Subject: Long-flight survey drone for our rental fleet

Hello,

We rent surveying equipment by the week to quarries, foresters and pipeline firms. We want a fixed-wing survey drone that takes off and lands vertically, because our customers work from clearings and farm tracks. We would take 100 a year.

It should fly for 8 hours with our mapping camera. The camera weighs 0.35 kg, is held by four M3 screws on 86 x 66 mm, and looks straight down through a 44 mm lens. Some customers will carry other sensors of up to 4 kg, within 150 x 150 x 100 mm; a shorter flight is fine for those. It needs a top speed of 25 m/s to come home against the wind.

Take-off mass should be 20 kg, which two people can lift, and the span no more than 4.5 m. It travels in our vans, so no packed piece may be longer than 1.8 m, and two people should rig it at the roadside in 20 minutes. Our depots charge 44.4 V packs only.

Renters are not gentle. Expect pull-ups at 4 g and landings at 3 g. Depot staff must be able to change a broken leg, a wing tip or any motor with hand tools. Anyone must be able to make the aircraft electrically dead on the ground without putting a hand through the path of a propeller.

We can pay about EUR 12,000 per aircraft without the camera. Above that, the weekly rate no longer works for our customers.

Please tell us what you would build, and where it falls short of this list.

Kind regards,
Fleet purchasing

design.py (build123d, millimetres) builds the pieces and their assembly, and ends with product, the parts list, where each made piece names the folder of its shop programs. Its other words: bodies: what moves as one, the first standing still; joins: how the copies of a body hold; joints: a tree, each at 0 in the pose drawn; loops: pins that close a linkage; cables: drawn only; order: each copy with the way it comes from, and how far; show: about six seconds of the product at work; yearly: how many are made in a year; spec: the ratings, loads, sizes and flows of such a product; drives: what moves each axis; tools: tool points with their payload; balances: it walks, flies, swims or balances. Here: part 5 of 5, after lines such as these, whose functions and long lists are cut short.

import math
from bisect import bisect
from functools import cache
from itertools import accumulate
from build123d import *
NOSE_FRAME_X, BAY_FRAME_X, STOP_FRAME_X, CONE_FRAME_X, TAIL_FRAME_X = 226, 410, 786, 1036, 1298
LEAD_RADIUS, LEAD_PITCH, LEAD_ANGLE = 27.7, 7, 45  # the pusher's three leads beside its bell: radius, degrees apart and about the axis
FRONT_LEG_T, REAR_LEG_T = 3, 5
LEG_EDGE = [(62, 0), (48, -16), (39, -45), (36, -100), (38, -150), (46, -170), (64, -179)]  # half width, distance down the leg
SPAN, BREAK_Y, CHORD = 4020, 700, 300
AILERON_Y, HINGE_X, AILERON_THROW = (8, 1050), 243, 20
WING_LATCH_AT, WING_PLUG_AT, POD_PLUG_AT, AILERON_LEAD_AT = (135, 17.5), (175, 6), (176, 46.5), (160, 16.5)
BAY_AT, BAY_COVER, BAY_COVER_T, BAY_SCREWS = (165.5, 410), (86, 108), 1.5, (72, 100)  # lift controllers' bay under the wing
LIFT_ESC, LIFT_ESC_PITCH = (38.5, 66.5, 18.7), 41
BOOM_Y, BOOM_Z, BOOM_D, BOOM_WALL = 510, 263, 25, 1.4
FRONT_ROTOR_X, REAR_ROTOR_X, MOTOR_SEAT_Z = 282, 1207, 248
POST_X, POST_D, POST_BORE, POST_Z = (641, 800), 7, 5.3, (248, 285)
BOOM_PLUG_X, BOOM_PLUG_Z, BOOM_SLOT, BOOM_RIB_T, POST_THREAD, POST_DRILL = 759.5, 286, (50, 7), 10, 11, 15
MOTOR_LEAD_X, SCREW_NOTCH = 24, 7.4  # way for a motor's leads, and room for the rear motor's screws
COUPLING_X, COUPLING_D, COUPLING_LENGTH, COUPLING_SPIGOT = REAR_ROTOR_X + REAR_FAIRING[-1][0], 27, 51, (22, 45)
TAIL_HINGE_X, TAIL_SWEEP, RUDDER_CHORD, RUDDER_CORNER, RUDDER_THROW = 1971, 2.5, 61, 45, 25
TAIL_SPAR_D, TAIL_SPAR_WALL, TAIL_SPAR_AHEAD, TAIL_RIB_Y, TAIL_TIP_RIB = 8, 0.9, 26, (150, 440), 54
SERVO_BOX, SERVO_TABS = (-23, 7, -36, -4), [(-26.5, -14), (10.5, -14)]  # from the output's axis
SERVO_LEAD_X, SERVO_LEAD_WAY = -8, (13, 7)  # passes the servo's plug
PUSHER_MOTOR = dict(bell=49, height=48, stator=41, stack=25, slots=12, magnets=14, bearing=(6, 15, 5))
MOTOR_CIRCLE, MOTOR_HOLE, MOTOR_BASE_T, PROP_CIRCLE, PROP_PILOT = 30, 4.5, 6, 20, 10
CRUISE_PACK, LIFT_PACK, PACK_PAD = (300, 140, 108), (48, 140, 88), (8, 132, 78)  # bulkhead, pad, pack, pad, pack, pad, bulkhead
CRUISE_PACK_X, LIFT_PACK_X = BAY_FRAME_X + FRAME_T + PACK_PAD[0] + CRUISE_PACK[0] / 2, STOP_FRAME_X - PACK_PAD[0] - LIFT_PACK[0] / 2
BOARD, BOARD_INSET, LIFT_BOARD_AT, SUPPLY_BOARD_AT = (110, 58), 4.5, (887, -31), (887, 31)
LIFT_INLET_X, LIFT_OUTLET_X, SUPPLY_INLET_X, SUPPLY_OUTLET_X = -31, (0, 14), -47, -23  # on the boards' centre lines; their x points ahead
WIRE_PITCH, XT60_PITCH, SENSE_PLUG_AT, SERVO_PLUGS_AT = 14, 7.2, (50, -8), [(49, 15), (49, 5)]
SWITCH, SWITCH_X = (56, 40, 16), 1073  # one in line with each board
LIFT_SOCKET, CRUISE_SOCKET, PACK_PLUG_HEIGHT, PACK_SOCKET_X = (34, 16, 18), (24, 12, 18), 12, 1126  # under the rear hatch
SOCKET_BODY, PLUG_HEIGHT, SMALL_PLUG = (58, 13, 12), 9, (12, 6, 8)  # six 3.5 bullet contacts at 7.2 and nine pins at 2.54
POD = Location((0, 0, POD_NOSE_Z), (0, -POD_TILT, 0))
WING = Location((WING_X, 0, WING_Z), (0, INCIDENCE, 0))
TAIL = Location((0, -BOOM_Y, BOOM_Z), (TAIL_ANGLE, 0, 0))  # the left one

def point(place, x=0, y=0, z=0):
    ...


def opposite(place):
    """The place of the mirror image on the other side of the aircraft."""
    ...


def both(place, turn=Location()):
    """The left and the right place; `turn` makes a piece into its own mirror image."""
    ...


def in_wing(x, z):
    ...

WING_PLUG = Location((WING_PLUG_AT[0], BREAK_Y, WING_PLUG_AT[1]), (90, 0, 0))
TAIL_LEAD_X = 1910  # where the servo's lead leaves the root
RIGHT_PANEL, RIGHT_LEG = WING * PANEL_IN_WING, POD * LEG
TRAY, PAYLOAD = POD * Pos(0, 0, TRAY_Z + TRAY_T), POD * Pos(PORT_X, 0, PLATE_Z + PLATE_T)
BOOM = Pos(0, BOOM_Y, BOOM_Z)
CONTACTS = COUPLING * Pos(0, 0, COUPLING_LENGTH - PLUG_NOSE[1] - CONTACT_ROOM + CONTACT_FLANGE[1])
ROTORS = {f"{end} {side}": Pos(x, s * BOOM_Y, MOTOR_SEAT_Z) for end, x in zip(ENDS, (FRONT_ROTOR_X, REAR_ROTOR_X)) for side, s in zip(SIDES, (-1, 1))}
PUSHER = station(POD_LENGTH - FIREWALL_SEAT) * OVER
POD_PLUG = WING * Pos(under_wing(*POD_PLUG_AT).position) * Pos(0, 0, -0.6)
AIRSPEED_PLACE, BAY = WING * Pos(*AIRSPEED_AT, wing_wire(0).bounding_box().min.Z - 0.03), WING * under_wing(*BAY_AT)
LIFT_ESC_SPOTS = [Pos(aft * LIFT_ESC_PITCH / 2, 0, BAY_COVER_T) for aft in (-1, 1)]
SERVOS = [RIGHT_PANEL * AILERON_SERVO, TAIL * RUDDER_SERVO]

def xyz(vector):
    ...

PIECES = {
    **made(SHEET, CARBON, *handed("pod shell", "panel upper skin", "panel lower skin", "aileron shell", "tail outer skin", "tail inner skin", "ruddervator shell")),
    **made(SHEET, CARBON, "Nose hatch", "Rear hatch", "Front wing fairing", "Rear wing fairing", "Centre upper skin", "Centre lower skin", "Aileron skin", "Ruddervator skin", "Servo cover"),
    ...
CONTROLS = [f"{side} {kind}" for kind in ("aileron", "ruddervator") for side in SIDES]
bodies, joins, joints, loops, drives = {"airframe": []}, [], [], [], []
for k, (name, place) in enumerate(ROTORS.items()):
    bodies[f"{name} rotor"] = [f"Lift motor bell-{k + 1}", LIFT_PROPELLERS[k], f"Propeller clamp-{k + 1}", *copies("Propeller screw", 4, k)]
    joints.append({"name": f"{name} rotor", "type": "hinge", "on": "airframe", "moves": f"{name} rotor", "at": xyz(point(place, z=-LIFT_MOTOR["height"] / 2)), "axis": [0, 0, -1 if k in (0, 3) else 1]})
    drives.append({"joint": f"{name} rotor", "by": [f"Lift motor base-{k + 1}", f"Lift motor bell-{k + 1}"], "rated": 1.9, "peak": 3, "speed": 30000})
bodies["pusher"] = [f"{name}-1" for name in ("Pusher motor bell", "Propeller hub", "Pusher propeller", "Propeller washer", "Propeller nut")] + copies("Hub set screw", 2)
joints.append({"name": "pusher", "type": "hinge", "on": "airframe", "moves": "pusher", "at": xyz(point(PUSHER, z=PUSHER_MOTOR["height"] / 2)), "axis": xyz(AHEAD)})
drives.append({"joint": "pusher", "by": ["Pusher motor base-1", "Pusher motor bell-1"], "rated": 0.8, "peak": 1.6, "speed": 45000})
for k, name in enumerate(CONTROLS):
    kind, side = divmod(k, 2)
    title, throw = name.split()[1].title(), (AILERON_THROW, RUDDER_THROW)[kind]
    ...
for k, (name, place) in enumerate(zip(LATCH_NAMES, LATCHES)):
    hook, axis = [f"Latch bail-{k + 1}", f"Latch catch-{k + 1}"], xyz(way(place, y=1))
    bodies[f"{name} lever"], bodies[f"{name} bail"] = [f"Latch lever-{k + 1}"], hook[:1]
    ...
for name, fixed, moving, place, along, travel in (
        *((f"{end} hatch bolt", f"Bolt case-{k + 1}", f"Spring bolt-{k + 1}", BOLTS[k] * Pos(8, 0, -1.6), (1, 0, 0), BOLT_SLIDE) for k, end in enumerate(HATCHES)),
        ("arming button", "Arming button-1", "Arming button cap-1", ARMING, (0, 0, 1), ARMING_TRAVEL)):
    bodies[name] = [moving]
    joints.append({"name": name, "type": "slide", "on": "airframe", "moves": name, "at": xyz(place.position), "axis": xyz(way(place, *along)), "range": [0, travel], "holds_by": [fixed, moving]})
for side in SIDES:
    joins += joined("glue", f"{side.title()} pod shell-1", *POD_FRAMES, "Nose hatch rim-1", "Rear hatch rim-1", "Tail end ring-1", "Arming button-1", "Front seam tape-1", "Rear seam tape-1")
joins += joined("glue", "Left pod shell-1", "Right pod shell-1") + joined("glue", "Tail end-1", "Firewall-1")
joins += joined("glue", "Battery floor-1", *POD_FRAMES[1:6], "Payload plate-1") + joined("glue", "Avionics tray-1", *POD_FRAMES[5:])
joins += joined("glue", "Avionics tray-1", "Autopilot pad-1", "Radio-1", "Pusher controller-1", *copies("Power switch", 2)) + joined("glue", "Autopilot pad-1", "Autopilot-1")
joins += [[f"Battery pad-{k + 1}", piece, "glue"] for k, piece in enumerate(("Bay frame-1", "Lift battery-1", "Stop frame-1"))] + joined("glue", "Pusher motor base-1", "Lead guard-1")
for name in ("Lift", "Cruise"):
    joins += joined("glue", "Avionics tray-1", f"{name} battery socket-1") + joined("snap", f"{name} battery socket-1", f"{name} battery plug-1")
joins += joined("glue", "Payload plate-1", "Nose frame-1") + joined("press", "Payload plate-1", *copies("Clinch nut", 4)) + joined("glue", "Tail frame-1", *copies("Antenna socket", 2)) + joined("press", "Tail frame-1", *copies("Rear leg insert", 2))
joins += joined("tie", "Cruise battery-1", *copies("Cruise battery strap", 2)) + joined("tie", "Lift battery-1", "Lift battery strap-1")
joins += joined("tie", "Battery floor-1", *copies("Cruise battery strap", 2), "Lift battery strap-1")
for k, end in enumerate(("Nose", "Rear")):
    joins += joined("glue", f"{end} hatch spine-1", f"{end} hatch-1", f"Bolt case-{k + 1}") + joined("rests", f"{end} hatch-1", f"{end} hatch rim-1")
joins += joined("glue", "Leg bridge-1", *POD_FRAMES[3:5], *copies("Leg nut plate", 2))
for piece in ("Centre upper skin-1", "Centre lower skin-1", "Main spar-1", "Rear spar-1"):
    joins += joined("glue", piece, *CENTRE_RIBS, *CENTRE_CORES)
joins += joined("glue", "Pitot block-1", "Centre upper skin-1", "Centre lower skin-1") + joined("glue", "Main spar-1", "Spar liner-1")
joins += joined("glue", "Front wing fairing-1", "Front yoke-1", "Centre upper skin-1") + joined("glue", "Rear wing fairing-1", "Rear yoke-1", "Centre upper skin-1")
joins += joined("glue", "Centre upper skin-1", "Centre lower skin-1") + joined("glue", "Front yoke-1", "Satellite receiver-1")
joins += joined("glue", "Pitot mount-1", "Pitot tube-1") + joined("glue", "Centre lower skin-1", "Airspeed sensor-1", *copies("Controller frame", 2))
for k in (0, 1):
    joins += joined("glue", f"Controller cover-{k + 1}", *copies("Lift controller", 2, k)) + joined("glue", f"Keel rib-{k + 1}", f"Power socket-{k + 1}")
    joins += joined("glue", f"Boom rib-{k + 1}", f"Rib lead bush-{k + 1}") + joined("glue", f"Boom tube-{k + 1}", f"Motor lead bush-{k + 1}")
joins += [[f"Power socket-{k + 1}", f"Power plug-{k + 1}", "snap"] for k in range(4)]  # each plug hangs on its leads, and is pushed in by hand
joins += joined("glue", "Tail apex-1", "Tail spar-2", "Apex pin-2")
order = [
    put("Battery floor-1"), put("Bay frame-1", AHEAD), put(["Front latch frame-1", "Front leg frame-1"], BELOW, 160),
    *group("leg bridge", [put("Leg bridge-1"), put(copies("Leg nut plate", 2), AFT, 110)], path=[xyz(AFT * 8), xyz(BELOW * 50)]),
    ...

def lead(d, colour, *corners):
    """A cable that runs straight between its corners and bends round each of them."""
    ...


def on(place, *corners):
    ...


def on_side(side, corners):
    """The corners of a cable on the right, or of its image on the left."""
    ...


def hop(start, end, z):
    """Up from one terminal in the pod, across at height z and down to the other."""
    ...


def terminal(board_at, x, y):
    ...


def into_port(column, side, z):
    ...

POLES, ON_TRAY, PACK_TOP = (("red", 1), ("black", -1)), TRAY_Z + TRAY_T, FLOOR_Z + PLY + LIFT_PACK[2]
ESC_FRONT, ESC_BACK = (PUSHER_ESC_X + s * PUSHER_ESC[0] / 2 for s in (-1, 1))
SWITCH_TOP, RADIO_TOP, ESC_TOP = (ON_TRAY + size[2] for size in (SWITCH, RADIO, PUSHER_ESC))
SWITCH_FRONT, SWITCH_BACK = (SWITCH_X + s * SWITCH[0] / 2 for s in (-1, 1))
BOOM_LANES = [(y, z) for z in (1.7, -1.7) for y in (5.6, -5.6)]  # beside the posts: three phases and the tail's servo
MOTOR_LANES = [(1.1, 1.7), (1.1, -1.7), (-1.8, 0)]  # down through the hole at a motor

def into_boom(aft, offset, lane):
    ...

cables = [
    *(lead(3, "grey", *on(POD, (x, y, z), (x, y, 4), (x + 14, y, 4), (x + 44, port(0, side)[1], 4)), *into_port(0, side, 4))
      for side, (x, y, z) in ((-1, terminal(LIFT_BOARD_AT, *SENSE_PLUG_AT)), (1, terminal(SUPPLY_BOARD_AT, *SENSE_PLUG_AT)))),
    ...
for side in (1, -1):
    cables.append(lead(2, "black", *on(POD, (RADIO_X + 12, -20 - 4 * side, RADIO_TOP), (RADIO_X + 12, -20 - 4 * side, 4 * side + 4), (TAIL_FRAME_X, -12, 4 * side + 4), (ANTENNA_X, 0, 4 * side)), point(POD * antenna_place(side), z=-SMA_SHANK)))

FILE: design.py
for colour, pole in POLES:
    rails = ((6.5, LIFT_BOARD_AT, LIFT_INLET_X, WIRE_PITCH, LIFT_SOCKET, (LIFT_PACK_X + LIFT_PACK[0] / 2, -4 - 4 * pole, PACK_TOP - 4)),
             (4, SUPPLY_BOARD_AT, SUPPLY_INLET_X, XT60_PITCH, CRUISE_SOCKET, (CRUISE_PACK_X + CRUISE_PACK[0] / 2, 12 - 2.5 * pole, 38)))
    for d, board_at, inlet_x, pitch, socket, at_pack in rails:  # pack, plug, socket, switch, board
        x, y, z = terminal(board_at, inlet_x, pole * pitch / 2)
        climb = [(STOP_FRAME_X + 22, *at_pack[1:]), (850, at_pack[1], 38)] * (at_pack[2] < 38)
        cables += [
            lead(d, colour, *on(POD, at_pack, *climb, (CONE_FRAME_X - 16, at_pack[1], 38), (SWITCH_X + 10, y, 34), (PACK_SOCKET_X, y, 34), (PACK_SOCKET_X, y, ON_TRAY + socket[2] + PACK_PLUG_HEIGHT))),
            lead(d, colour, *on(POD, (PACK_SOCKET_X - socket[1] / 2, y, ON_TRAY + 5), (SWITCH_BACK, y, ON_TRAY + 5))),
            lead(d, colour, *hop((SWITCH_FRONT + 8, y, SWITCH_TOP), (x, y, z), SWITCH_TOP + 3.4 * d))]
    x, y, z = terminal(SUPPLY_BOARD_AT, SUPPLY_OUTLET_X, pole * XT60_PITCH / 2)
    cables.append(lead(4, colour, *on(POD, (x, y, z), (x, y, 25), (CONE_FRAME_X - 6, y, 25), (SWITCH_X, 2 - 4 * pole, 16), (ESC_FRONT + 12, 2 - 4 * pole, 16), (ESC_FRONT + 12, 2 - 4 * pole, ESC_TOP))))
for k in (-1, 0, 1):  # through the guard, beside the pusher's bell
    y, about = 4 * k + 8, PUSHER * Rot(0, 0, LEAD_ANGLE - k * LEAD_PITCH)
    cables.append(lead(3.2, "black", *on(POD, (ESC_BACK, y, ON_TRAY + 8), (TAIL_FRAME_X + 20, y, ON_TRAY + 8)), *on(about, (LEAD_RADIUS, 0, PUSHER_MOTOR["height"] + 12), (LEAD_RADIUS, 0, MOTOR_BASE_T))))
for side, outlet_x, servo_plug in zip((-1, 1), LIFT_OUTLET_X, SERVO_PLUGS_AT):
    sided = lambda *corners: on_side(side, corners)
    plug_x, plug_y, socket_y, esc_end = in_wing(BOOM_PLUG_X, BOOM_PLUG_Z), BOOM_Y - SOCKET_BODY[1] / 2, POD_PLUG_AT[1] + SOCKET_BODY[1] / 2, LIFT_ESC[1] / 2
    along_wing = lambda x, z: on(WING, (x, socket_y, z), (x, 280, z))
    for colour, pole in POLES:  # the right trunk crosses the pod under the left one
        (x, y, z), lane, end = terminal(LIFT_BOARD_AT, outlet_x, pole * WIRE_PITCH / 2), 2.8 * pole, SOCKET_BODY[0] / 2 - 1
        level = 36 if side < 0 else 20 + 3.5 * pole
        crossing = [(855, y, level)] if side < 0 else [(x + 3 * pole, POD_PLUG_AT[1] + lane, level + 4), (x + 3 * pole, 20, level)]
        cables.append(lead(5, colour, *sided(*on(POD_PLUG, (end, lane, -5), (end + 14, lane, -5))), *on(POD, *crossing, (x, y, level), (x, y, z))))
    x, y, z = terminal(SUPPLY_BOARD_AT, *servo_plug)
    under_plug = sided(*on(POD_PLUG, (20, 0, -PLUG_HEIGHT - 26 + 12 * side), (20, 0, -PLUG_HEIGHT)))
    cables.append(lead(3, "orange", *on(POD, (x, y, z), (x, y, 22 + 12 * side)), *under_plug))
    for aft, spot, x, post, rotor in zip((-1, 1), LIFT_ESC_SPOTS, (158, 186), POST_X, (FRONT_ROTOR_X, REAR_ROTOR_X)):
        esc = BAY * spot
        cables += [lead(3.2, colour, *sided(*along_wing(x + 2.5 * pole, -1), *on(esc, (4 * pole, -esc_end - 38, 8), (4 * pole, -esc_end, 8)))) for colour, pole in POLES]
        cables.append(lead(1.5, "white", *sided(*along_wing(x, 3), *on(esc, (0, -esc_end - 38, 14), (0, -esc_end, 14)))))
        for phase, lane, (past, beside_) in zip((1, 0, -1), BOOM_LANES, MOTOR_LANES):
            cables.append(lead(3.2, "black", *sided(*on(esc, (6 * phase, esc_end, 8), (6 * phase, esc_end + 20, 8)), *on(WING, *((plug_x + 12 * aft + 7 * phase, plug_y - out, 3) for out in (14, 0))))))
            drop = (rotor + aft * (past - MOTOR_LEAD_X), beside_)
            down = [(drop[0] - 60 * aft, beside_, lane[1]), (*drop, lane[1]), (*drop, MOTOR_SEAT_Z - BOOM_Z - MOTOR_BASE_T - 0.75)]
            cables.append(lead(3.2, "black", *sided(*into_boom(aft, 12 + 6.5 * phase, lane), *on(BOOM, (post + 16 * aft, *lane), *down))))
    over_controllers = lambda x, z: on(WING, (x, socket_y, 3), (x, 90, 3), (x, 250, z), (x, BAY_AT[1] + 45, z))
    cables += [
        lead(3.5, "grey", *sided(*on(POD_PLUG, (0, 0.5 - SOCKET_BODY[1] / 2, -5), (0, -22, -5)), *on(POD, (850, 21, 46), (940, 20, 36))), *into_port(2, side, 30)),
        lead(3, "grey", *sided(*over_controllers(168, 16), *on(WING, (plug_x + 1, plug_y - 20, 7), (plug_x + 1, plug_y, 7)))),
        lead(3, "grey", *sided(*over_controllers(*AILERON_LEAD_AT)[:3], *on(WING, (AILERON_LEAD_AT[0], BOOM_Y + 20, AILERON_LEAD_AT[1]), *((WING_PLUG_AT[0], y, WING_PLUG_AT[1]) for y in (650, BREAK_Y - SMALL_PLUG[2]))))),
        lead(3, "grey", *sided(point(WING * WING_PLUG, z=-SMALL_PLUG[2]), *on(RIGHT_PANEL, (WING_PLUG_AT[0], 30, WING_PLUG_AT[1]), (180, 470, 4)), *on(SERVOS[0], (SERVO_LEAD_X, -60, 0), (SERVO_LEAD_X, SERVO_BOX[2], 0)))),
        lead(3, "grey", *sided(*into_boom(1, 0, BOOM_LANES[3]), *on(BOOM, (REAR_ROTOR_X + 20, *BOOM_LANES[3]), (COUPLING_X - 20, 0, 0)), point(CONTACTS, z=-12))),
        lead(3, "grey", *on_side(-side, [point(opposite(CONTACTS), z=12), *on(TAIL, (TAIL_LEAD_X, 0, 0), (TAIL_LEAD_X, TAIL_RIB_Y[0] + 10, 0)), *on(SERVOS[1], (SERVO_LEAD_X, -60, 0), (SERVO_LEAD_X, SERVO_BOX[2], 0))]))]

LIFTING = [f"{name} rotor" for name in ROTORS]
ROLL, PITCH = dict(zip(CONTROLS[:2], (AILERON_THROW, -AILERON_THROW))), dict.fromkeys(CONTROLS[2:], RUDDER_THROW)
product = {
    "name": "Fixed-wing VTOL survey drone",
    "yearly": 100,
    "pieces": PIECES, "bodies": bodies, "joins": joins, "joints": joints, "loops": loops, "drives": drives, "order": order, "cables": cables,
    "tools": [{"on": "Payload plate-1", "at": xyz(point(PAYLOAD, z=40)), "payload_kg": 4}],  # needs a smaller cruise pack to keep the take-off mass; its size and place are still open
    "balances": True,
    "show": [
        {"move": dict.fromkeys(LIFTING, 1080), "seconds": 1.5, "steady": True},
        {"move": {**dict.fromkeys(LIFTING, 1800), "pusher": 900}, "seconds": 1.2, "steady": True},
        {"move": {"pusher": 1620, **ROLL, **{name: -throw for name, throw in PITCH.items()}}, "seconds": 0.8, "steady": True},
        {"move": {"pusher": 2520, **{name: -throw for name, throw in ROLL.items()}, **PITCH}, "seconds": 1, "steady": True},
        {"move": {"pusher": 3240, **dict.fromkeys(ROLL, 0), CONTROLS[2]: -RUDDER_THROW}, "seconds": 0.8, "steady": True},
        {"move": {"pusher": 3960, **dict.fromkeys(PITCH, 0)}, "seconds": 0.8, "steady": True}],
    "spec": {"size": [None, SPAN, None], "grams": 20000, "volts": 44.4, "watts": 333, "run_hours": 8,
             "loads": [{"on": f"Front leg-{k + 1}", "newtons": 300, "way": [0, 0, 1], "at": xyz(foot.position)} for k, foot in enumerate(both(RIGHT_LEG * Pos(0, LEG_EDGE[-1][1] + 2, FRONT_LEG_T / 2)))]},  # a landing at 3 g
}
